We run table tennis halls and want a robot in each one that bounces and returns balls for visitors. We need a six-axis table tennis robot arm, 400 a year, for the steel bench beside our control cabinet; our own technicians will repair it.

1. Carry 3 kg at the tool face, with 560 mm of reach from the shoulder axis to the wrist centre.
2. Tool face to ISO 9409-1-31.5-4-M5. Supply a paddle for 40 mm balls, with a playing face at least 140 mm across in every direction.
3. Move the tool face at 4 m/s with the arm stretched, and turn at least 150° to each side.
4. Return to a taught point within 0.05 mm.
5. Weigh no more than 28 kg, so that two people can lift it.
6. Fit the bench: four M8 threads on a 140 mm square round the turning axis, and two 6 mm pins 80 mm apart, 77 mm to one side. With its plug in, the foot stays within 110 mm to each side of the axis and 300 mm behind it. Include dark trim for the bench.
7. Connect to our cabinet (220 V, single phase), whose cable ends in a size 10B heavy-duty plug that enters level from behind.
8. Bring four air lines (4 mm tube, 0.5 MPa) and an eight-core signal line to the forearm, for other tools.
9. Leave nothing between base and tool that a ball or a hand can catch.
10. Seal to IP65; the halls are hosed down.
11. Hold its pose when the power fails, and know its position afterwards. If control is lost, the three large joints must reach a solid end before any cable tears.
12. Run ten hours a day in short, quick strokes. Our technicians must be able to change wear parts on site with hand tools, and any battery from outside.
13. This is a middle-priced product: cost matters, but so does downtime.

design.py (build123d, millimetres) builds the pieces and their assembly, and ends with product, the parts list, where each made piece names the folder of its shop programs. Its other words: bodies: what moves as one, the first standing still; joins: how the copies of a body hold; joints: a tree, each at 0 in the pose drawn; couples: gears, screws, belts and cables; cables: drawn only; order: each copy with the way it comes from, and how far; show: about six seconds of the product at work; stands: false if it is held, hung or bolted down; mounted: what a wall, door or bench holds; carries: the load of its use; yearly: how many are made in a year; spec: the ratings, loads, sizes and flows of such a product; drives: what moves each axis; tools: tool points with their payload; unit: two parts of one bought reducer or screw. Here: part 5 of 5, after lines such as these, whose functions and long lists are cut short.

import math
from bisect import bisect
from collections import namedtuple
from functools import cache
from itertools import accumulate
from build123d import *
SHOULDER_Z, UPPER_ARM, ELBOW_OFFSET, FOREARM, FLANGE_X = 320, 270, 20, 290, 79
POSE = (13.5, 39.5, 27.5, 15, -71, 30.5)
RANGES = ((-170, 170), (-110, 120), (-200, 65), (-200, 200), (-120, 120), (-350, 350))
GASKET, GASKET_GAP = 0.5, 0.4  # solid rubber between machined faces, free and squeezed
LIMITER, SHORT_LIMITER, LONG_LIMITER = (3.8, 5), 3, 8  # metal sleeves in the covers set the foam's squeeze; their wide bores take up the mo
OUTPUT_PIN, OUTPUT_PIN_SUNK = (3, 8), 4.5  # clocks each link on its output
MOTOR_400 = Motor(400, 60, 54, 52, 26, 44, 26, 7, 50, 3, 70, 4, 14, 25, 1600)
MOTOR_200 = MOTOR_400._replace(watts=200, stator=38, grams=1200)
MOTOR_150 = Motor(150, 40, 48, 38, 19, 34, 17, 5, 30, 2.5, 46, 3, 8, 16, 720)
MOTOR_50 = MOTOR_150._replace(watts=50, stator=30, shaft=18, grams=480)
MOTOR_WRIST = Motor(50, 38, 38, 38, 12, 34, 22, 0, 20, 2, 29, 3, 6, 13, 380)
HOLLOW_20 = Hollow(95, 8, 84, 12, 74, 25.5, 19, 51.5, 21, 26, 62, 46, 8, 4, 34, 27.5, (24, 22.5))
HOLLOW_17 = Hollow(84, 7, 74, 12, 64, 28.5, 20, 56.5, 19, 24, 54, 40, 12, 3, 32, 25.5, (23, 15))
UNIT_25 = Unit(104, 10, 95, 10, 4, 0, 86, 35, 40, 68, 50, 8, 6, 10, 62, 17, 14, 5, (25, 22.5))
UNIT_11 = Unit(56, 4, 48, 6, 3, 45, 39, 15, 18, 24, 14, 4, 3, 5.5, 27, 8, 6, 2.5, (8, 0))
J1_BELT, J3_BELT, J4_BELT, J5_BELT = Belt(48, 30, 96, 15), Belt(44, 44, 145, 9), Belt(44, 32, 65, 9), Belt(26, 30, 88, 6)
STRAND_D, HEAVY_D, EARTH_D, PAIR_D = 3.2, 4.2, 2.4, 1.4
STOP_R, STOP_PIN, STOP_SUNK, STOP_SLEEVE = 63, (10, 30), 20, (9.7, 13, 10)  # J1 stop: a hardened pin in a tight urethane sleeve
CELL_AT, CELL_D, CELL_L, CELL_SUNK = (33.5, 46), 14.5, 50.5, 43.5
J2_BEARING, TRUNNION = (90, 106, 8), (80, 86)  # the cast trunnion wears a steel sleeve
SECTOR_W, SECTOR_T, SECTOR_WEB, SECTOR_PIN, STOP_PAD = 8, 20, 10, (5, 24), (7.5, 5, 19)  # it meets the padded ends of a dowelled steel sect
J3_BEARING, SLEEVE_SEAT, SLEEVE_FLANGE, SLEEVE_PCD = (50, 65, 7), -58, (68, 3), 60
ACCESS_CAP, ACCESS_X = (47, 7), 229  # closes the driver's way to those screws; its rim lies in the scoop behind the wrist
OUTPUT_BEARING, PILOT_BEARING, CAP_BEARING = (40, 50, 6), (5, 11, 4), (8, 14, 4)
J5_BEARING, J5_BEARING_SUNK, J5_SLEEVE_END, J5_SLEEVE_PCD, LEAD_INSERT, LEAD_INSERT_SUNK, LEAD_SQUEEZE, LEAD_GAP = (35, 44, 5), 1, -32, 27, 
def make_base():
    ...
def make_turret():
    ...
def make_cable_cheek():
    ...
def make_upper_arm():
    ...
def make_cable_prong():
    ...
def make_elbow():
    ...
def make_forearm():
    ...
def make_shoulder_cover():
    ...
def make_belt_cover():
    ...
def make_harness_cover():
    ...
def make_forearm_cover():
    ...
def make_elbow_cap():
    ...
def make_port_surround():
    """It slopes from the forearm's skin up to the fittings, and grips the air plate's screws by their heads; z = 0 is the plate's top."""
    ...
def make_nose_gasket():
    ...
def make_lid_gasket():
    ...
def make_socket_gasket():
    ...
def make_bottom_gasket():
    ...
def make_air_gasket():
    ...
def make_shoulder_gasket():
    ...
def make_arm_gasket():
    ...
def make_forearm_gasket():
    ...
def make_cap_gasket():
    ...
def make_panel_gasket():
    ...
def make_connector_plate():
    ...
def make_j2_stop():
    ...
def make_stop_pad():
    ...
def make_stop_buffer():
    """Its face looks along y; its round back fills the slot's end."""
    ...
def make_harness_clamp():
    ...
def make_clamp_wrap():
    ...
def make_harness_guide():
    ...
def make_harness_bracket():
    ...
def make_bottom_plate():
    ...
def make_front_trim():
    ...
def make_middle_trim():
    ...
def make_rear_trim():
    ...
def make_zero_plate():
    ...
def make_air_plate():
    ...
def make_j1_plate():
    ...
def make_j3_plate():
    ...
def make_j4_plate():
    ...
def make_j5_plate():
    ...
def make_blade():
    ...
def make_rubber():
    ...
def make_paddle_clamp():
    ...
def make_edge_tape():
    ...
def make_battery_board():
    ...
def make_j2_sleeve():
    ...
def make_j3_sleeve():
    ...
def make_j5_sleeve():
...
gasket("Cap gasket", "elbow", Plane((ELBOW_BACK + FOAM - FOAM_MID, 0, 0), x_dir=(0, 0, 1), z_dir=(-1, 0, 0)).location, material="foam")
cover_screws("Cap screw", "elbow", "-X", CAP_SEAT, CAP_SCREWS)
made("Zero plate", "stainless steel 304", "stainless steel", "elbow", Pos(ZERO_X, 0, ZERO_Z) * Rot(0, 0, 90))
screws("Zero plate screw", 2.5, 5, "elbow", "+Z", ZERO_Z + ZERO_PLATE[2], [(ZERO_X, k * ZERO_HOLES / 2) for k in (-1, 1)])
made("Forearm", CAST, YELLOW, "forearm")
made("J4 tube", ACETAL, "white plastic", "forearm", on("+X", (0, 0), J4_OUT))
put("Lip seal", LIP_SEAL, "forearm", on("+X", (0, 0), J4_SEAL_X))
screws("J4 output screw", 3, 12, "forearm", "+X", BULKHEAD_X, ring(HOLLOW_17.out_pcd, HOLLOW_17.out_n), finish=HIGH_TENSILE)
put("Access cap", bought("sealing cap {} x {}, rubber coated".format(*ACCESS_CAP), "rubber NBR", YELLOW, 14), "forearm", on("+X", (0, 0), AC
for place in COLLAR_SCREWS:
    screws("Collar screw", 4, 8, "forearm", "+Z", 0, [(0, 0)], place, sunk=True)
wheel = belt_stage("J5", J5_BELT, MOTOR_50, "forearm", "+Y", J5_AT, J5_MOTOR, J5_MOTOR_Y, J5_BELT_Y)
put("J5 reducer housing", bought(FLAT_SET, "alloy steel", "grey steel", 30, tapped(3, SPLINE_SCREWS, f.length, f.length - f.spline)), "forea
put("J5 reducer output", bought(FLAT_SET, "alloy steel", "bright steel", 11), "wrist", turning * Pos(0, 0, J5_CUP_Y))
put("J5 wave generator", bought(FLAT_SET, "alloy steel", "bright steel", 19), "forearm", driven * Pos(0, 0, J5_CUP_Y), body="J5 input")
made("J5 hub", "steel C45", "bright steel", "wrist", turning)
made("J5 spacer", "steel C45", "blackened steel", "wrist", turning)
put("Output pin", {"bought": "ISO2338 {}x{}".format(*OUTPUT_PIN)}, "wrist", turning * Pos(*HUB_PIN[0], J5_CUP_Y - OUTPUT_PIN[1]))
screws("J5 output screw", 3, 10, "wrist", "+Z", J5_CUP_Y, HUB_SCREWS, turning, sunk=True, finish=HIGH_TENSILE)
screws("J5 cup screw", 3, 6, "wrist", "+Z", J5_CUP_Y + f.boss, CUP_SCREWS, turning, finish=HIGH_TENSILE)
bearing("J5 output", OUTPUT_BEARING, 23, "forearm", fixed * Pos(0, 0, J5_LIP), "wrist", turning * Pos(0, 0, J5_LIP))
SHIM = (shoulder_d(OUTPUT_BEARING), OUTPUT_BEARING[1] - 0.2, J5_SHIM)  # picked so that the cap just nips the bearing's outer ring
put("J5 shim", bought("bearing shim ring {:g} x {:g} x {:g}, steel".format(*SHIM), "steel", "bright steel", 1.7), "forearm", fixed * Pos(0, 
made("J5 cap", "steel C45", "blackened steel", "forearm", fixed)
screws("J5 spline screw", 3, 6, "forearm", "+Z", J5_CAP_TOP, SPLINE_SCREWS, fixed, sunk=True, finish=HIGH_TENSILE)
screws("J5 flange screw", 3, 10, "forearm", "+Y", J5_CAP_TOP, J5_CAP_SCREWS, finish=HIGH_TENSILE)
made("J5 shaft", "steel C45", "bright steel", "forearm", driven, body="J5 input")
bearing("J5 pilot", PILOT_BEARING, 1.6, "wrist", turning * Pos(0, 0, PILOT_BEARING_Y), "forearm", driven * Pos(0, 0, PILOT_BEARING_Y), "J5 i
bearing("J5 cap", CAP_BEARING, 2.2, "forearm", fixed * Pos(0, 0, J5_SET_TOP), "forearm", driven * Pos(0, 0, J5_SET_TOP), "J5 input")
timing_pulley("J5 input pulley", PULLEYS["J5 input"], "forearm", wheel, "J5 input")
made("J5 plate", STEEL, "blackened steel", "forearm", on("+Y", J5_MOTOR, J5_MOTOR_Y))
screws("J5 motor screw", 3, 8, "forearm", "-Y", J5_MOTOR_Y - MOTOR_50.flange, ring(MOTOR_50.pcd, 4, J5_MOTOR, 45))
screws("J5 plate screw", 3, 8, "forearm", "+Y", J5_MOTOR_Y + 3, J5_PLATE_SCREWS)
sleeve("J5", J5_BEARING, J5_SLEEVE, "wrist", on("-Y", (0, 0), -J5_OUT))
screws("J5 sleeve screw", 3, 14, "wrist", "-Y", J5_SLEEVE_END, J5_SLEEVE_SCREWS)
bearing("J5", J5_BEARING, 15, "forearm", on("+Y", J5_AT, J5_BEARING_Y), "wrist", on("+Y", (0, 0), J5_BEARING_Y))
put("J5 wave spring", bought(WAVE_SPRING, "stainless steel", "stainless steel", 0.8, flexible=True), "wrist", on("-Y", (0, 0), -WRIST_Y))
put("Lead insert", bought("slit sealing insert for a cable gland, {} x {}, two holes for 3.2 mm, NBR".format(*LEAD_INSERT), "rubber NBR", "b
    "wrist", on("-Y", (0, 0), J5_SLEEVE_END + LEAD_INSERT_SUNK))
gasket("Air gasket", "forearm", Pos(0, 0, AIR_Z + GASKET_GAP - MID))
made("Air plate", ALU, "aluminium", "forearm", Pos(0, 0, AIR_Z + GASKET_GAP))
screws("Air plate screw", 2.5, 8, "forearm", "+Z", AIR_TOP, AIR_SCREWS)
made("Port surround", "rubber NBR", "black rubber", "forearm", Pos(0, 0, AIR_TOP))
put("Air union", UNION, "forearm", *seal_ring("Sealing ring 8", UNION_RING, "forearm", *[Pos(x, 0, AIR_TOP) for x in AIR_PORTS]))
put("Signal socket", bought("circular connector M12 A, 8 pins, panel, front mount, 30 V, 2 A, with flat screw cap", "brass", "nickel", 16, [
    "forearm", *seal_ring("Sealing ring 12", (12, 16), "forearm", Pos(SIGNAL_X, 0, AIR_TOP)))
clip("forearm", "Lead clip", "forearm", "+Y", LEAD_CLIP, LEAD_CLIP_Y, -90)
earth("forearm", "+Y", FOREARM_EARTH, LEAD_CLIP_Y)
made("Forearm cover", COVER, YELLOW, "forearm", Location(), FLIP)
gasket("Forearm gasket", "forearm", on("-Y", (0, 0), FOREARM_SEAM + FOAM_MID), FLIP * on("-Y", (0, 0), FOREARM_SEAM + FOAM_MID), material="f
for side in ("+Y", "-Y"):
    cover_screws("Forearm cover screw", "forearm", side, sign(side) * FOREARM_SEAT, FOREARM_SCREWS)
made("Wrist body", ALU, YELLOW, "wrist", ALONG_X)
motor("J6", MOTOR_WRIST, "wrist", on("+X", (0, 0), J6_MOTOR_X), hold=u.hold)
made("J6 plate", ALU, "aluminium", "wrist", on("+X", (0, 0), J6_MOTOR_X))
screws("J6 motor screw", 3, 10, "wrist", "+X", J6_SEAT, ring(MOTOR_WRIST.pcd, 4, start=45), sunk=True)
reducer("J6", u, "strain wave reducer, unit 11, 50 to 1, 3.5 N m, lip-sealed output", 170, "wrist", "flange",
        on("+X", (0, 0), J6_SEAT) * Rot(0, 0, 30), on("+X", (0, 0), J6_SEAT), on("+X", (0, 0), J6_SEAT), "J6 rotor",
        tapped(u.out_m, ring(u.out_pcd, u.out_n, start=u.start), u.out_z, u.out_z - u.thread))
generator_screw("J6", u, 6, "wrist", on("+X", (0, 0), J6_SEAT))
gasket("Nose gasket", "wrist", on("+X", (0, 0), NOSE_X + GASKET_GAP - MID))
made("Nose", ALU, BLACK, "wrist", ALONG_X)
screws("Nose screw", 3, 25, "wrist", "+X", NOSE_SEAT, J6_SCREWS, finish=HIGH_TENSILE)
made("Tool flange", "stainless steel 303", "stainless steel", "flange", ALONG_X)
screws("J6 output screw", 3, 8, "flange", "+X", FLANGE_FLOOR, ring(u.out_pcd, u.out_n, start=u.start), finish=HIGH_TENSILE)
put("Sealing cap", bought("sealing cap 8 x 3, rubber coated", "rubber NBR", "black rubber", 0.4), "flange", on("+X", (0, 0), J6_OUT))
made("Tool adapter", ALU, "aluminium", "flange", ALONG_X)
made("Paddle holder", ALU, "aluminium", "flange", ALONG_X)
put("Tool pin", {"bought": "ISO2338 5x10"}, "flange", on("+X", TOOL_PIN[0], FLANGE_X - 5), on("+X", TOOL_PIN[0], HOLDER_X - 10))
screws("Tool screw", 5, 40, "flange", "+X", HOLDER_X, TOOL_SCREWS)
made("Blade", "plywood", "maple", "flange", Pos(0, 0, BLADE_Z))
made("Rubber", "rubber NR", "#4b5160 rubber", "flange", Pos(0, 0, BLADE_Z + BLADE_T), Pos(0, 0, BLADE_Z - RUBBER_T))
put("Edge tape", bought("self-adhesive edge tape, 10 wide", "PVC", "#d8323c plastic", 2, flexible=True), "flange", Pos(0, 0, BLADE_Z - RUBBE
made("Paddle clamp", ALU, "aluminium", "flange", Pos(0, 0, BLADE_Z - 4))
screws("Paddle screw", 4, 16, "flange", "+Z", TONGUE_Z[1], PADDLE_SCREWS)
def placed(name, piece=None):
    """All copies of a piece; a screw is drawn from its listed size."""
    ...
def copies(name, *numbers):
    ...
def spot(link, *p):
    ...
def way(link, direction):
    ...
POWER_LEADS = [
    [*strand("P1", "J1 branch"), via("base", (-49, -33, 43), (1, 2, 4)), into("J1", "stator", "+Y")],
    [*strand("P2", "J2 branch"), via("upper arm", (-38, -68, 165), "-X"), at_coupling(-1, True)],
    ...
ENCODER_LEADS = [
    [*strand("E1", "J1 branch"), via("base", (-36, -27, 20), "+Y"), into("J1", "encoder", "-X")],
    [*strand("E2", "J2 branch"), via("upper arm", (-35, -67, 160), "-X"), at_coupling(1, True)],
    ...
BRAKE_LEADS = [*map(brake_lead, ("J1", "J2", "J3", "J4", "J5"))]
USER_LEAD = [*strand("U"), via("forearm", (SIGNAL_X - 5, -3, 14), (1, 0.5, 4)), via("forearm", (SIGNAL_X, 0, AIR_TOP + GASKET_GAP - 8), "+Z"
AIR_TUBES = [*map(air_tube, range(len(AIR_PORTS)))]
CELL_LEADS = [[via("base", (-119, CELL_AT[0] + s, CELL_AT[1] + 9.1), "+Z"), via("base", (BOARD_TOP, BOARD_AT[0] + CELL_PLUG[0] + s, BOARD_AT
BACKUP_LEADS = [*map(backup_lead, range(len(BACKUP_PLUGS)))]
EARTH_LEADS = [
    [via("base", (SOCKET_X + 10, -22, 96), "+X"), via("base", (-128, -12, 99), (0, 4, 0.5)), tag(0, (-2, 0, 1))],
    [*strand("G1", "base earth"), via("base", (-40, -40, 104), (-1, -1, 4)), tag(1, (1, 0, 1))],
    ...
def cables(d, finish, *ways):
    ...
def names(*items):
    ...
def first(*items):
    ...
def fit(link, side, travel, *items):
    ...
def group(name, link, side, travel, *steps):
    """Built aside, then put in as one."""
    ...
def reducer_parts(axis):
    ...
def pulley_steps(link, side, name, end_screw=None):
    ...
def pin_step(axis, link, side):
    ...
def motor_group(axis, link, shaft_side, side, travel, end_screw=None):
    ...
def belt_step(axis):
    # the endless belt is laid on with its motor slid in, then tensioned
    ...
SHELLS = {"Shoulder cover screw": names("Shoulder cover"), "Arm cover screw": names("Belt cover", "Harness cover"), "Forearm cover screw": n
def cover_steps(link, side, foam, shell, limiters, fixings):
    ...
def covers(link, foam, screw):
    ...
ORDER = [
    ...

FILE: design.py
    fit("wrist", "+X", 40, *reducer_parts("J6")), fit("wrist", "+X", 40, "J6 generator screw"), pin_step("J6", "wrist", "+X"),
    fit("wrist", "+X", 40, "Nose gasket"), fit("wrist", "+X", 40, "Nose"), fit("wrist", "+X", 50, "Nose screw"),
    fit("flange", "+X", 30, "Tool flange"), fit("flange", "+X", 30, "Sealing cap"), fit("flange", "+X", 30, "J6 output screw"),
    *pulley_steps("forearm", "+Y", "J5 input pulley", "Shaft end screw-2"), *motor_group("J5", "forearm", "+Y", "+Y", 110), belt_step("J5"), fit("forearm", "+Y", 40, "J5 plate screw"),
    fit("forearm", "+Z", 30, "Air gasket"),
    *group("air plate", "forearm", "+Z", 30, first("Air plate"), fit("forearm", "+Z", 30, *copies("Sealing ring 8", 5, 6, 7, 8), "Sealing ring 12"),
           fit("forearm", "+Z", 30, *copies("Air union", 5, 6, 7, 8)), fit("forearm", "+Z", 30, "Signal socket")),
    fit("forearm", "+Z", 40, "Air plate screw"),
    fit("base", "-X", 30, "Panel gasket"),
    *group("connector plate", "base", "-X", 70,
           first("Connector plate"), fit("base", "-X", 30, "Socket gasket"), fit("base", "-X", 30, "Harness socket"), fit("base", "-X", 50, "Socket screw"),
           fit("base", "-X", 30, *copies("Sealing ring 8", 1, 2, 3, 4), "Sealing ring 20-2"), fit("base", "-X", 30, *copies("Air union", 1, 2, 3, 4)), fit("base", "-X", 70, "Cell holder"),
           fit("base", "+X", 30, "Standoff"), fit("base", "+X", 30, "Battery board"), fit("base", "+X", 30, "Board screw"),
           fit("base", "+X", 30, "Earth tag-1"), fit("base", "+X", 30, "Earth screw-1")),
    fit("base", "-X", 40, "Connector plate screw"), fit("base", "-X", 70, "Backup cell"), fit("base", "-X", 30, "Cell cap"),
    fit("forearm", "+Y", 70, "Lead clip"), fit("forearm", "+Y", 70, "Clip screw-4"),
    {"put": ["Arm clip-2"], "path": [way("elbow", move) for move in ((0, -28, 0), (0, 0, -13), (0, -80, 0))]}, fit("elbow", "-Y", 110, "Clip screw-3"),
    fit("upper arm", "-Y", 40, "Arm clip-1", "Harness clip-2"), fit("upper arm", "-Y", 40, "Clip screw-2", "Bracket screw"),
    {"put": ["Clamp wrap-1"], "in_place": "wound"}, fit("turret", "-Y", 30, "Harness clamp"), fit("turret", "-Y", 30, "Clamp screw"),
    fit("base", "-Z", 130, "Harness clip-1"), fit("base", "-Z", 130, "Clip screw-1"),
    fit("base", "-Y", 30, "Sealing ring 20-1"), fit("base", "-Y", 30, "Service plug"),
    fit("base", "-Z", 30, "Bottom gasket"), fit("base", "-Z", 30, "Bottom plate"), fit("base", "-Z", 30, "Bottom screw"),
    *covers("turret", "Shoulder gasket", "Shoulder cover screw"), *covers("upper arm", "Arm gasket", "Arm cover screw"), *covers("forearm", "Forearm gasket", "Forearm cover screw"),
    *cover_steps("elbow", "-X", "Cap gasket", "Elbow cap", LIMITERS["Cap screw"], ["Cap screw"]),
    fit("forearm", "+Z", 30, "Port surround"),
    fit("base", "+Z", 20, "Zero plate-1"), fit("base", "+Z", 20, *copies("Zero plate screw", 1, 2)),
    fit("elbow", "+Z", 20, "Zero plate-2"), fit("elbow", "+Z", 20, *copies("Zero plate screw", 3, 4)),
    {"put": copies("Foot bolt", 1, 2), "path": [[0, 0, 30], [0, 150, 0]]}, {"put": copies("Foot bolt", 3, 4), "path": [[0, 0, 30], [0, -150, 0]]},
    fit("base", "+X", 40, "Front trim"), fit("base", "-X", 120, "Middle trim"), fit("base", "-X", 40, "Rear trim"), fit("base", "-X", 40, "Harness plug"),
    fit("flange", "+X", 20, "Tool pin-1"), fit("flange", "+X", 30, "Tool adapter"), fit("flange", "+X", 20, "Tool pin-2"), fit("flange", "+X", 30, "Paddle holder"),
    fit("flange", "+X", 110, "Tool screw"),
    *group("paddle", "flange", "-Z", 30, first("Blade"), fit("flange", "+Z", 20, "Rubber-1"), fit("flange", "-Z", 20, "Rubber-2"), {"put": ["Edge tape-1"], "in_place": "wound"}),
    fit("flange", "-Z", 20, "Paddle clamp"), fit("flange", "+Z", 30, "Paddle screw"),
]

# ================================================================ axes and drives
# name: the link that carries it, the link that it moves, its direction
AXES = {"J1": ("base", "turret", "+Z"), "J2": ("turret", "upper arm", "+Y"), "J3": ("upper arm", "elbow", "+Y"),
        "J4": ("elbow", "forearm", "+X"), "J5": ("forearm", "wrist", "+Y"), "J6": ("wrist", "flange", "+X")}
# rated and peak torque in N m, the lesser of what the motor gives and the reducer bears, and degrees a second; the motors run up to 7000 rpm
# J3 gives (0.64 - 0.08 of drag) x 80 x 0.7 = 31 N m, J4 (0.48 x 44 / 32 - 0.27 of drag) x 50 x 0.7 = 13.6 N m, J5 (0.16 x 26 / 30 - 0.03 of drag) x 80 x 0.7 = 6.1 N m
# the greased reducers take 6500, 5600, 7300, 7300, 8500 and 8500 rpm at the most, and are run at 3750, 5600, 6930, 5000, 8000 and 6670
RATINGS = {"J1": (33, 73, 450), "J2": (70, 137, 420), "J3": (29, 56, 520), "J4": (12, 34, 600), "J5": (5.4, 18, 600), "J6": (3.5, 8.3, 800)}
RATIOS = {"J1": -50, "J2": 80, "J3": -80, "J4": -50, "J5": -80, "J6": -50}  # of the reducers; the housing is the part that turns on J2
INPUT_PULLEYS = {"J1": "Pulley 48-1", "J3": "Pulley 44-1", "J4": "Pulley 44-2", "J5": "J5 input pulley-1"}


def hinge(name, carrier, moves, at, axis, **more):
    return {"name": name, "type": "hinge", "on": carrier, "moves": moves, "at": at, "axis": axis, **more}


def bodies():
    found = {}
    for name, places in PLACES.items():
        for k, (body, _) in enumerate(places):
            found.setdefault(body, []).append(f"{name}-{k + 1}")
    return found


def bounce(swing, lean, fold, roll):
    """The paddle runs under the ball, dips, and strikes upward; J5 keeps it level."""
    stance = lambda j2, j3: {"J2": lean + j2, "J3": fold + j3, "J5": -(lean + fold + j2 + j3)}
    return [{"move": {"J1": swing, **stance(5, 7), "J4": roll, "J6": -roll}, "seconds": 0.8}, {"move": {**stance(-6, -12), "J4": 0, "J6": 0}, "seconds": 0.35}]


if __name__ == "__main__":
    assembly = Compound(children=[
        *placed("Base", make_base()),  # Base
        *placed("Bottom gasket", make_bottom_gasket()),  # Bottom gasket
        *placed("Bottom plate", make_bottom_plate()),  # Bottom plate

        *placed("Bottom screw"),  # Bottom screw
        *placed("Foot bolt"),  # Foot bolt
        *placed("Front trim", make_front_trim()),  # Front trim
        *placed("Middle trim", make_middle_trim()),  # Middle trim
        *placed("Rear trim", make_rear_trim()),  # Rear trim
        *placed("Sealing ring 20", make_tube(*RINGS["Sealing ring 20"], GASKET)),  # Sealing ring 20
        *placed("Service plug", make_screw_plug(*SERVICE_PLUG)),  # Service plug
        *placed("Zero plate", make_zero_plate()),  # Zero plate
        *placed("Zero plate screw"),  # Zero plate screw
        *placed("Connector plate", make_connector_plate()),  # Connector plate
        *placed("Panel gasket", make_panel_gasket()),  # Panel gasket
        *placed("Connector plate screw"),  # Connector plate screw
        *placed("Socket gasket", make_socket_gasket()),  # Socket gasket
        *placed("Harness socket", make_harness_socket()),  # Harness socket
        *placed("Harness plug", make_harness_plug()),  # Harness plug
        *placed("Socket screw"),  # Socket screw
        *placed("Sealing ring 8", make_tube(*RINGS["Sealing ring 8"], GASKET)),  # Sealing ring 8
        *placed("Air union", make_air_union()),  # Air union
        *placed("Standoff", make_standoff()),  # Standoff
        *placed("Battery board", make_battery_board()),  # Battery board
        *placed("Board screw"),  # Board screw
        *placed("Cell holder", make_cell_holder()),  # Cell holder
        *placed("Backup cell", make_pin(CELL_D, CELL_L)),  # Backup cell
        *placed("Cell cap", make_cell_cap()),  # Cell cap
        *placed("Earth tag", make_earth_tag()),  # Earth tag
        *placed("Earth screw"),  # Earth screw
        *placed("J1 motor stator", make_motor_stator(MOTOR_400)),  # J1 motor stator
        *placed("J1 motor brake", make_motor_brake(MOTOR_400)),  # J1 motor brake
        *placed("J1 motor encoder", make_motor_encoder(MOTOR_400)),  # J1 motor encoder
        *placed("J1 motor rotor", make_motor_rotor(MOTOR_400)),  # J1 motor rotor
        *placed("J1 motor pulley", make_timing_pulley(PULLEYS["J1"])),  # J1 motor pulley
        *placed("J1 motor pulley set screw", make_set_screw(PULLEYS["J1"])),  # J1 motor pulley set screw
        *placed("J1 belt", make_belt(J1_BELT)),  # J1 belt
        *placed("J1 reducer housing", make_hollow_housing(HOLLOW_20)),  # J1 reducer housing
        *placed("J1 reducer output", make_hollow_output(HOLLOW_20)),  # J1 reducer output
        *placed("J1 wave generator", make_hollow_input(HOLLOW_20)),  # J1 wave generator
        *placed("Output pin", make_pin(*OUTPUT_PIN)),  # Output pin
        *placed("J1 flange screw"),  # J1 flange screw
        *placed("Pulley 48", make_pulley_48()),  # Pulley 48
        *placed("J1 pulley screw"),  # J1 pulley screw
        *placed("J1 plate", make_j1_plate()),  # J1 plate
        *placed("J1 motor screw"),  # J1 motor screw
        *placed("J1 plate screw"),  # J1 plate screw
        *placed("Harness clip", make_p_clip("Harness clip")),  # Harness clip
        *placed("Stop pin", make_pin(*STOP_PIN)),  # Stop pin
        *placed("Stop sleeve", make_tube(*STOP_SLEEVE)),  # Stop sleeve
        *placed("Turret", make_turret()),  # Turret
        *placed("Cable cheek", make_cable_cheek()),  # Cable cheek
        *placed("J1 tube", make_j1_tube()),  # J1 tube
        *placed("J1 output screw"),  # J1 output screw
        *placed("Cheek screw"),  # Cheek screw
        *placed("Dowel", make_pin(4, 12)),  # Dowel
        *placed("Sealing ring 10", make_tube(*RINGS["Sealing ring 10"], GASKET)),  # Sealing ring 10
        *placed("Grease plug", make_screw_plug(*GREASE_PLUG)),  # Grease plug
        *placed("Lid gasket", make_lid_gasket()),  # Lid gasket
        *placed("Turret lid", make_turret_lid()),  # Turret lid
        *placed("Lid screw"),  # Lid screw
        *placed("Clamp wrap", make_clamp_wrap()),  # Clamp wrap
        *placed("Harness clamp", make_harness_clamp()),  # Harness clamp
        *placed("Clamp screw"),  # Clamp screw
        *placed("Shoulder cover", make_shoulder_cover()),  # Shoulder cover
        *placed("Shoulder gasket", make_shoulder_gasket()),  # Shoulder gasket
        *placed("Short limiter", make_tube(*LIMITER, SHORT_LIMITER)),  # Short limiter
        *placed("Shoulder cover screw"),  # Shoulder cover screw
        *placed("J2 motor stator", make_motor_stator(MOTOR_400)),  # J2 motor stator
        *placed("J2 motor brake", make_motor_brake(MOTOR_400)),  # J2 motor brake
        *placed("J2 motor encoder", make_motor_encoder(MOTOR_400)),  # J2 motor encoder
        *placed("J2 motor rotor", make_motor_rotor(MOTOR_400, UNIT_25.hold)),  # J2 motor rotor
        *placed("J2 reducer housing", make_unit_housing(UNIT_25, sunk=UNIT_25.m)),  # J2 reducer housing
        *placed("J2 reducer output", make_unit_output(UNIT_25)),  # J2 reducer output
        *placed("J2 wave generator", make_wave_generator(UNIT_25)),  # J2 wave generator
        *placed("J2 generator screw"),  # J2 generator screw
        *placed("J2 motor screw"),  # J2 motor screw
        *placed("J2 flange screw"),  # J2 flange screw
        *placed("J2 stop", make_j2_stop()),  # J2 stop
        *placed("Stop pad", make_stop_pad()),  # Stop pad
        *placed("J2 stop screw"),  # J2 stop screw
        *placed("Sector pin", make_pin(*SECTOR_PIN)),  # Sector pin
        *placed("J2 output screw"),  # J2 output screw
        *placed("J2 bearing outer ring", make_bearing_ring(J2_BEARING, outer=True)),  # J2 bearing outer ring
        *placed("J2 bearing inner ring", make_bearing_ring(J2_BEARING, outer=False)),  # J2 bearing inner ring
        *placed("J2 sleeve", make_j2_sleeve()),  # J2 sleeve
        *placed("J2 O-ring", make_o_ring(J2_BEARING)),  # J2 O-ring
        *placed("Harness guide", make_harness_guide()),  # Harness guide
        *placed("Harness bracket", make_harness_bracket()),  # Harness bracket
        *placed("Guide screw"),  # Guide screw
        *placed("Bracket screw"),  # Bracket screw
        *placed("Upper arm", make_upper_arm()),  # Upper arm
        *placed("Cable prong", make_cable_prong()),  # Cable prong
        *placed("Prong screw"),  # Prong screw
        *placed("J3 motor stator", make_motor_stator(MOTOR_200)),  # J3 motor stator
        *placed("J3 motor brake", make_motor_brake(MOTOR_200)),  # J3 motor brake
        *placed("J3 motor encoder", make_motor_encoder(MOTOR_200)),  # J3 motor encoder
        *placed("J3 motor rotor", make_motor_rotor(MOTOR_200)),  # J3 motor rotor
        *placed("J3 motor pulley", make_timing_pulley(PULLEYS["J3"])),  # J3 motor pulley
        *placed("J3 motor pulley set screw", make_set_screw(PULLEYS["J3"])),  # J3 motor pulley set screw
        *placed("J3 belt", make_belt(J3_BELT)),  # J3 belt
        *placed("J3 reducer housing", make_hollow_housing(HOLLOW_17)),  # J3 reducer housing
        *placed("J3 reducer output", make_hollow_output(HOLLOW_17)),  # J3 reducer output
        *placed("J3 wave generator", make_hollow_input(HOLLOW_17)),  # J3 wave generator
        *placed("J3 flange screw"),  # J3 flange screw
        *placed("Pulley 44", make_pulley_44()),  # Pulley 44
        *placed("J3 pulley screw"),  # J3 pulley screw
        *placed("J3 plate", make_j3_plate()),  # J3 plate
        *placed("J3 motor screw"),  # J3 motor screw
        *placed("J3 plate screw"),  # J3 plate screw
        *placed("J3 sleeve", make_j3_sleeve()),  # J3 sleeve
        *placed("J3 O-ring", make_o_ring(J3_BEARING)),  # J3 O-ring
        *placed("J3 sleeve screw"),  # J3 sleeve screw
        *placed("J3 bearing outer ring", make_bearing_ring(J3_BEARING, outer=True)),  # J3 bearing outer ring
        *placed("J3 bearing inner ring", make_bearing_ring(J3_BEARING, outer=False)),  # J3 bearing inner ring
        *placed("Arm clip", make_p_clip("Arm clip")),  # Arm clip
        *placed("Clip screw"),  # Clip screw
        *placed("J2 socket", make_coupling_socket()),  # J2 socket
        *placed("J2 plug", make_coupling_plug()),  # J2 plug
        *placed("J2 socket screw"),  # J2 socket screw
        *placed("Belt cover", make_belt_cover()),  # Belt cover
        *placed("Harness cover", make_harness_cover()),  # Harness cover
        *placed("Arm gasket", make_arm_gasket()),  # Arm gasket
        *placed("Long limiter", make_tube(*LIMITER, LONG_LIMITER)),  # Long limiter
        *placed("Arm cover screw"),  # Arm cover screw
        *placed("Elbow", make_elbow()),  # Elbow
        *placed("Stop buffer", make_stop_buffer()),  # Stop buffer
        *placed("Lip seal", make_lip_seal()),  # Lip seal
        *placed("J3 output screw"),  # J3 output screw
        *placed("J4 motor stator", make_motor_stator(MOTOR_150)),  # J4 motor stator
        *placed("J4 motor brake", make_motor_brake(MOTOR_150)),  # J4 motor brake
        *placed("J4 motor encoder", make_motor_encoder(MOTOR_150)),  # J4 motor encoder
        *placed("J4 motor rotor", make_motor_rotor(MOTOR_150, END_SCREW)),  # J4 motor rotor
        *placed("J4 motor pulley", make_timing_pulley(PULLEYS["J4"])),  # J4 motor pulley
        *placed("Shaft end screw"),  # Shaft end screw
        *placed("J4 belt", make_belt(J4_BELT)),  # J4 belt
        *placed("J4 reducer housing", make_hollow_housing(HOLLOW_17)),  # J4 reducer housing
        *placed("J4 reducer output", make_hollow_output(HOLLOW_17)),  # J4 reducer output
        *placed("J4 wave generator", make_hollow_input(HOLLOW_17)),  # J4 wave generator
        *placed("J4 flange screw"),  # J4 flange screw
        *placed("J4 pulley screw"),  # J4 pulley screw
        *placed("J4 plate", make_j4_plate()),  # J4 plate
        *placed("J4 motor screw"),  # J4 motor screw
        *placed("J4 plate screw"),  # J4 plate screw
        *placed("Elbow cap", make_elbow_cap()),  # Elbow cap
        *placed("Cap gasket", make_cap_gasket()),  # Cap gasket
        *placed("Cap screw"),  # Cap screw
        *placed("Forearm", make_forearm()),  # Forearm
        *placed("J4 tube", make_j4_tube()),  # J4 tube
        *placed("J4 output screw"),  # J4 output screw
        *placed("Access cap", make_sealing_cap(*ACCESS_CAP)),  # Access cap
        *placed("Collar screw"),  # Collar screw
        *placed("J5 motor stator", make_motor_stator(MOTOR_50)),  # J5 motor stator
        *placed("J5 motor brake", make_motor_brake(MOTOR_50)),  # J5 motor brake
        *placed("J5 motor encoder", make_motor_encoder(MOTOR_50)),  # J5 motor encoder
        *placed("J5 motor rotor", make_motor_rotor(MOTOR_50)),  # J5 motor rotor
        *placed("J5 motor pulley", make_timing_pulley(PULLEYS["J5"])),  # J5 motor pulley
        *placed("J5 motor pulley set screw", make_set_screw(PULLEYS["J5"])),  # J5 motor pulley set screw
        *placed("J5 belt", make_belt(J5_BELT)),  # J5 belt
        *placed("J5 reducer housing", make_circular_spline()),  # J5 reducer housing
        *placed("J5 reducer output", make_flexspline()),  # J5 reducer output
        *placed("J5 wave generator", make_flat_generator()),  # J5 wave generator
        *placed("J5 hub", make_j5_hub()),  # J5 hub
        *placed("J5 spacer", make_j5_spacer()),  # J5 spacer
        *placed("J5 cup screw"),  # J5 cup screw
        *placed("J5 output bearing outer ring", make_bearing_ring(OUTPUT_BEARING, outer=True)),  # J5 output bearing outer ring
        *placed("J5 output bearing inner ring", make_bearing_ring(OUTPUT_BEARING, outer=False)),  # J5 output bearing inner ring
        *placed("J5 shim", make_tube(*SHIM)),  # J5 shim
        *placed("J5 cap", make_j5_cap()),  # J5 cap
        *placed("J5 spline screw"),  # J5 spline screw
        *placed("J5 shaft", make_j5_shaft()),  # J5 shaft
        *placed("J5 pilot bearing outer ring", make_bearing_ring(PILOT_BEARING, outer=True)),  # J5 pilot bearing outer ring
        *placed("J5 pilot bearing inner ring", make_bearing_ring(PILOT_BEARING, outer=False)),  # J5 pilot bearing inner ring
        *placed("J5 cap bearing outer ring", make_bearing_ring(CAP_BEARING, outer=True)),  # J5 cap bearing outer ring
        *placed("J5 cap bearing inner ring", make_bearing_ring(CAP_BEARING, outer=False)),  # J5 cap bearing inner ring
        *placed("J5 input pulley", make_timing_pulley(PULLEYS["J5 input"])),  # J5 input pulley
        *placed("J5 flange screw"),  # J5 flange screw
        *placed("J5 plate", make_j5_plate()),  # J5 plate
        *placed("J5 motor screw"),  # J5 motor screw
        *placed("J5 plate screw"),  # J5 plate screw
        *placed("J5 sleeve", make_j5_sleeve()),  # J5 sleeve
        *placed("J5 O-ring", make_o_ring(J5_BEARING)),  # J5 O-ring
        *placed("J5 sleeve screw"),  # J5 sleeve screw
        *placed("J5 bearing outer ring", make_bearing_ring(J5_BEARING, outer=True)),  # J5 bearing outer ring
        *placed("J5 bearing inner ring", make_bearing_ring(J5_BEARING, outer=False)),  # J5 bearing inner ring
        *placed("J5 wave spring", make_wave_spring()),  # J5 wave spring
        *placed("Lead insert", make_lead_insert()),  # Lead insert
        *placed("Air gasket", make_air_gasket()),  # Air gasket
        *placed("Air plate", make_air_plate()),  # Air plate
        *placed("Air plate screw"),  # Air plate screw
        *placed("Port surround", make_port_surround()),  # Port surround
        *placed("Sealing ring 12", make_tube(*RINGS["Sealing ring 12"], GASKET)),  # Sealing ring 12
        *placed("Signal socket", make_signal_socket()),  # Signal socket
        *placed("Lead clip", make_p_clip("Lead clip")),  # Lead clip
        *placed("Forearm cover", make_forearm_cover()),  # Forearm cover
        *placed("Forearm gasket", make_forearm_gasket()),  # Forearm gasket
        *placed("Forearm cover screw"),  # Forearm cover screw
        *placed("Wrist body", make_wrist_body()),  # Wrist body
        *placed("J5 output screw"),  # J5 output screw
        *placed("J6 motor stator", make_motor_stator(MOTOR_WRIST)),  # J6 motor stator
        *placed("J6 motor brake", make_motor_brake(MOTOR_WRIST)),  # J6 motor brake
        *placed("J6 motor encoder", make_motor_encoder(MOTOR_WRIST)),  # J6 motor encoder
        *placed("J6 motor rotor", make_motor_rotor(MOTOR_WRIST, UNIT_11.hold)),  # J6 motor rotor
        *placed("J6 plate", make_j6_plate()),  # J6 plate
        *placed("J6 motor screw"),  # J6 motor screw
        *placed("J6 reducer housing", make_unit_housing(UNIT_11)),  # J6 reducer housing
        *placed("J6 reducer output", make_unit_output(UNIT_11)),  # J6 reducer output
        *placed("J6 wave generator", make_wave_generator(UNIT_11)),  # J6 wave generator
        *placed("J6 generator screw"),  # J6 generator screw
        *placed("Nose gasket", make_nose_gasket()),  # Nose gasket
        *placed("Nose", make_nose()),  # Nose
        *placed("Nose screw"),  # Nose screw
        *placed("Tool flange", make_tool_flange()),  # Tool flange
        *placed("J6 output screw"),  # J6 output screw
        *placed("Sealing cap", make_pin(8, 3)),  # Sealing cap
        *placed("Tool adapter", make_tool_adapter()),  # Tool adapter
        *placed("Paddle holder", make_paddle_holder()),  # Paddle holder
        *placed("Tool pin", make_pin(5, 10)),  # Tool pin
        *placed("Tool screw"),  # Tool screw
        *placed("Blade", make_blade()),  # Blade
        *placed("Rubber", make_rubber()),  # Rubber
        *placed("Edge tape", make_edge_tape()),  # Edge tape
        *placed("Paddle clamp", make_paddle_clamp()),  # Paddle clamp
        *placed("Paddle screw"),  # Paddle screw
    ])

product = {
    "name": "Six-axis table tennis robot arm, 3 kg, 560 mm",
    "yearly": 400,

    "pieces": PIECES,
    "bodies": bodies(),
    "joins": [
        # pins (m6 in H7), seals and cap are drawn at their nominal size, and come with their own oversize
        # the ports' surround is drawn as it sits; its four holes are moulded 4.1 wide, to grip the screws' 4.5 heads
        ["Dowel-1", "Turret-1", "press"], ["Stop pin-1", "Base-1", "press"], ["Stop sleeve-1", "Stop pin-1", "press"],
        *[[pin, "Upper arm-1", "press"] for pin in ("Dowel-2", "Dowel-3", *copies("Sector pin"))],
        ["Tool pin-1", "Tool flange-1", "press"], ["Tool pin-2", "Tool adapter-1", "press"],
        ["J1 tube-1", "Turret-1", "press"], ["J4 tube-1", "Forearm-1", "press"],
        ["Lip seal-1", "Elbow-1", "press"], ["Lip seal-2", "Forearm-1", "press"],
        *[["Port surround-1", screw, "press"] for screw in copies("Air plate screw")],
        ["Sealing cap-1", "Tool flange-1", "press"], ["Access cap-1", "Forearm-1", "press"], ["J2 sleeve-1", "Cable prong-1", "press"],
        *[[f"Output pin-{axis[1]}", "J5 hub-1" if axis == "J5" else f"{axis} reducer output-1", "press"] for axis in AXES],
        *[[limiter, shells[k * len(shells) // len(LIMITERS[screw])], "press"] for screw, shells in SHELLS.items() for k, limiter in enumerate(LIMITERS[screw])],
        ["J2 bearing outer ring-1", "Cable cheek-1", "press"], ["J3 bearing outer ring-1", "Elbow-1", "press"], ["J5 bearing outer ring-1", "Forearm-1", "press"],
        ["J5 pilot bearing outer ring-1", "J5 hub-1", "press"], ["J5 cap bearing outer ring-1", "J5 cap-1", "press"], ["J5 wave generator-1", "J5 shaft-1", "press"], ["Lead insert-1", "J5 sleeve-1", "press"],
        *[[pad_copy, "J2 stop-1", "glue"] for pad_copy in copies("Stop pad")], *[[buffer, "Elbow-1", "glue"] for buffer in copies("Stop buffer")],
        ["Rubber-1", "Blade-1", "glue"], ["Rubber-2", "Blade-1", "glue"], ["Edge tape-1", "Blade-1", "glue"],
    ],
    "joints": [
        *[hinge(axis, carrier, link, spot(link, 0, 0, 0), way(link, side), range=[low - now, high - now])
          for (axis, (carrier, link, side)), (low, high), now in zip(AXES.items(), RANGES, POSE)],
        *[hinge(f"{axis} input", AXES[axis][0], f"{axis} input", spot(AXES[axis][1], 0, 0, 0), way(*AXES[axis][1:])) for axis in INPUT_PULLEYS],
        *[hinge(f"{axis} rotor", link, f"{axis} rotor", spot(link, *case.position), way(*AXES[axis][1:])) for axis, (_, link, case) in MOTORS.items()],
    ],
    "couples": [
        *[{"follows": f"{axis} input" if axis in INPUT_PULLEYS else f"{axis} rotor", "drive": axis, "ratio": RATIOS[axis],
           "between": [f"{axis} wave generator-1", f"{axis} reducer output-1"], "unit": True} for axis in AXES],
        *[{"follows": f"{axis} rotor", "drive": f"{axis} input", "between": [f"{axis} motor pulley-1", pulley], "belt": f"{axis} belt-1"} for axis, pulley in INPUT_PULLEYS.items()],
    ],
    "drives": [{"joint": axis, "by": [f"{axis} motor stator-1", f"{axis} motor rotor-1"], "rated": rated, "peak": peak, "speed": speed, "brake": True}
               for axis, (rated, peak, speed) in RATINGS.items()],
    "tools": [{"on": "Tool flange-1", "at": spot("flange", FLANGE_X, 0, 0), "payload_kg": 3}],
    # The controller stands in its own cabinet on 220 V, single phase; every rail enters by the harness socket.
    # 310 V bus, 12 A: six servo drives, one to each motor's U, V, W and earth; peak 8.4 A on J1 and J2, 4.8 A on J3 and J4, 1.8 A on J5 and J6.
    # A power lead is six twisted ETFE cores with no jacket: 4 x 0.75 mm2 and the brake's pair on J1 and J2, 6 x 0.3 mm2 (1.05 across) on the others.
    # Earth: 1.5 mm2 from the socket's frame to a tag on the connector plate and on the base, and from tag to tag through turret, upper arm, elbow and forearm;
    # the wrist is bonded by the J6 motor's earth, through bare seats.
    # 24 V, 2 A: six brake outputs, 0.3 A each, on a pair in the motor's power lead; the brakes close when it is off.
    # 5 V, 1 A: the six encoders, each on its own screened lead (3 x 2 x 0.08 mm2) with an RS-485 pair to its drive.
    # 3.6 V, 0.3 mA: the backup cell keeps the encoders' turn counts; each encoder lead's third pair has its own plug on the battery board. The cell is changed from outside, with the controller on.
    # The socket's 24 power contacts take 18 phases and 6 brake feeds; its 36 signal contacts 24 encoder cores, 8 user cores and 3 brake returns, two to a crimp;
    # its frame takes the earths and the screens.
    # 24 V, 1 A: the user lead (8 x 0.14 mm2), from the controller's inputs and outputs to the signal socket. Four air tubes, 0.5 MPa.
    # The J2 motor's power and encoder leads end in the socket under the harness cover, where the harness plugs in.
    # The J6 motor has flying leads, whose plugs lie under the forearm's cover and are left off
    # The stop button and the enclosure's door switch, two channels each, cut the drives' torque and the brakes' 24 V in the cabinet.
    "cables": [
        *cables(HEAVY_D, "orange rubber", *POWER_LEADS[:3]), *cables(STRAND_D, "orange rubber", *POWER_LEADS[3:]),
        *cables(STRAND_D, "green rubber", *ENCODER_LEADS), *cables(2, "black rubber", *BRAKE_LEADS),
        *cables(STRAND_D, "grey rubber", USER_LEAD), *cables(STRAND_D, "blue plastic", *AIR_TUBES),
        *cables(PAIR_D, "red rubber", CELL_LEADS[0], *BACKUP_LEADS), *cables(PAIR_D, "black rubber", CELL_LEADS[1]), *cables(EARTH_D, "yellow rubber", *EARTH_LEADS),
    ],
    "order": ORDER,
    "show": [*bounce(0, 0, 0, 0), *bounce(-95, 18, -42, 30), *bounce(-10, -26, 16, -25), *bounce(80, 10, -30, 30), *bounce(0, -12, 6, -20),
             {"move": {axis: 0 for axis in AXES}, "seconds": 0.4}],
    "carries": [{"on": ["Tool flange-1"], "newtons": 30}],
    "stands": False,
    "mounted": names("Base", "Foot bolt", "Front trim", "Middle trim", "Rear trim"),
    # 23 kg for the arm; the paddle, the plug and the trim plates add 2 kg
    "spec": {"grams": 25000, "volts": 220, "ip": 65, "mates": [["Tool flange-1", "PCD 31.5"]]},
}
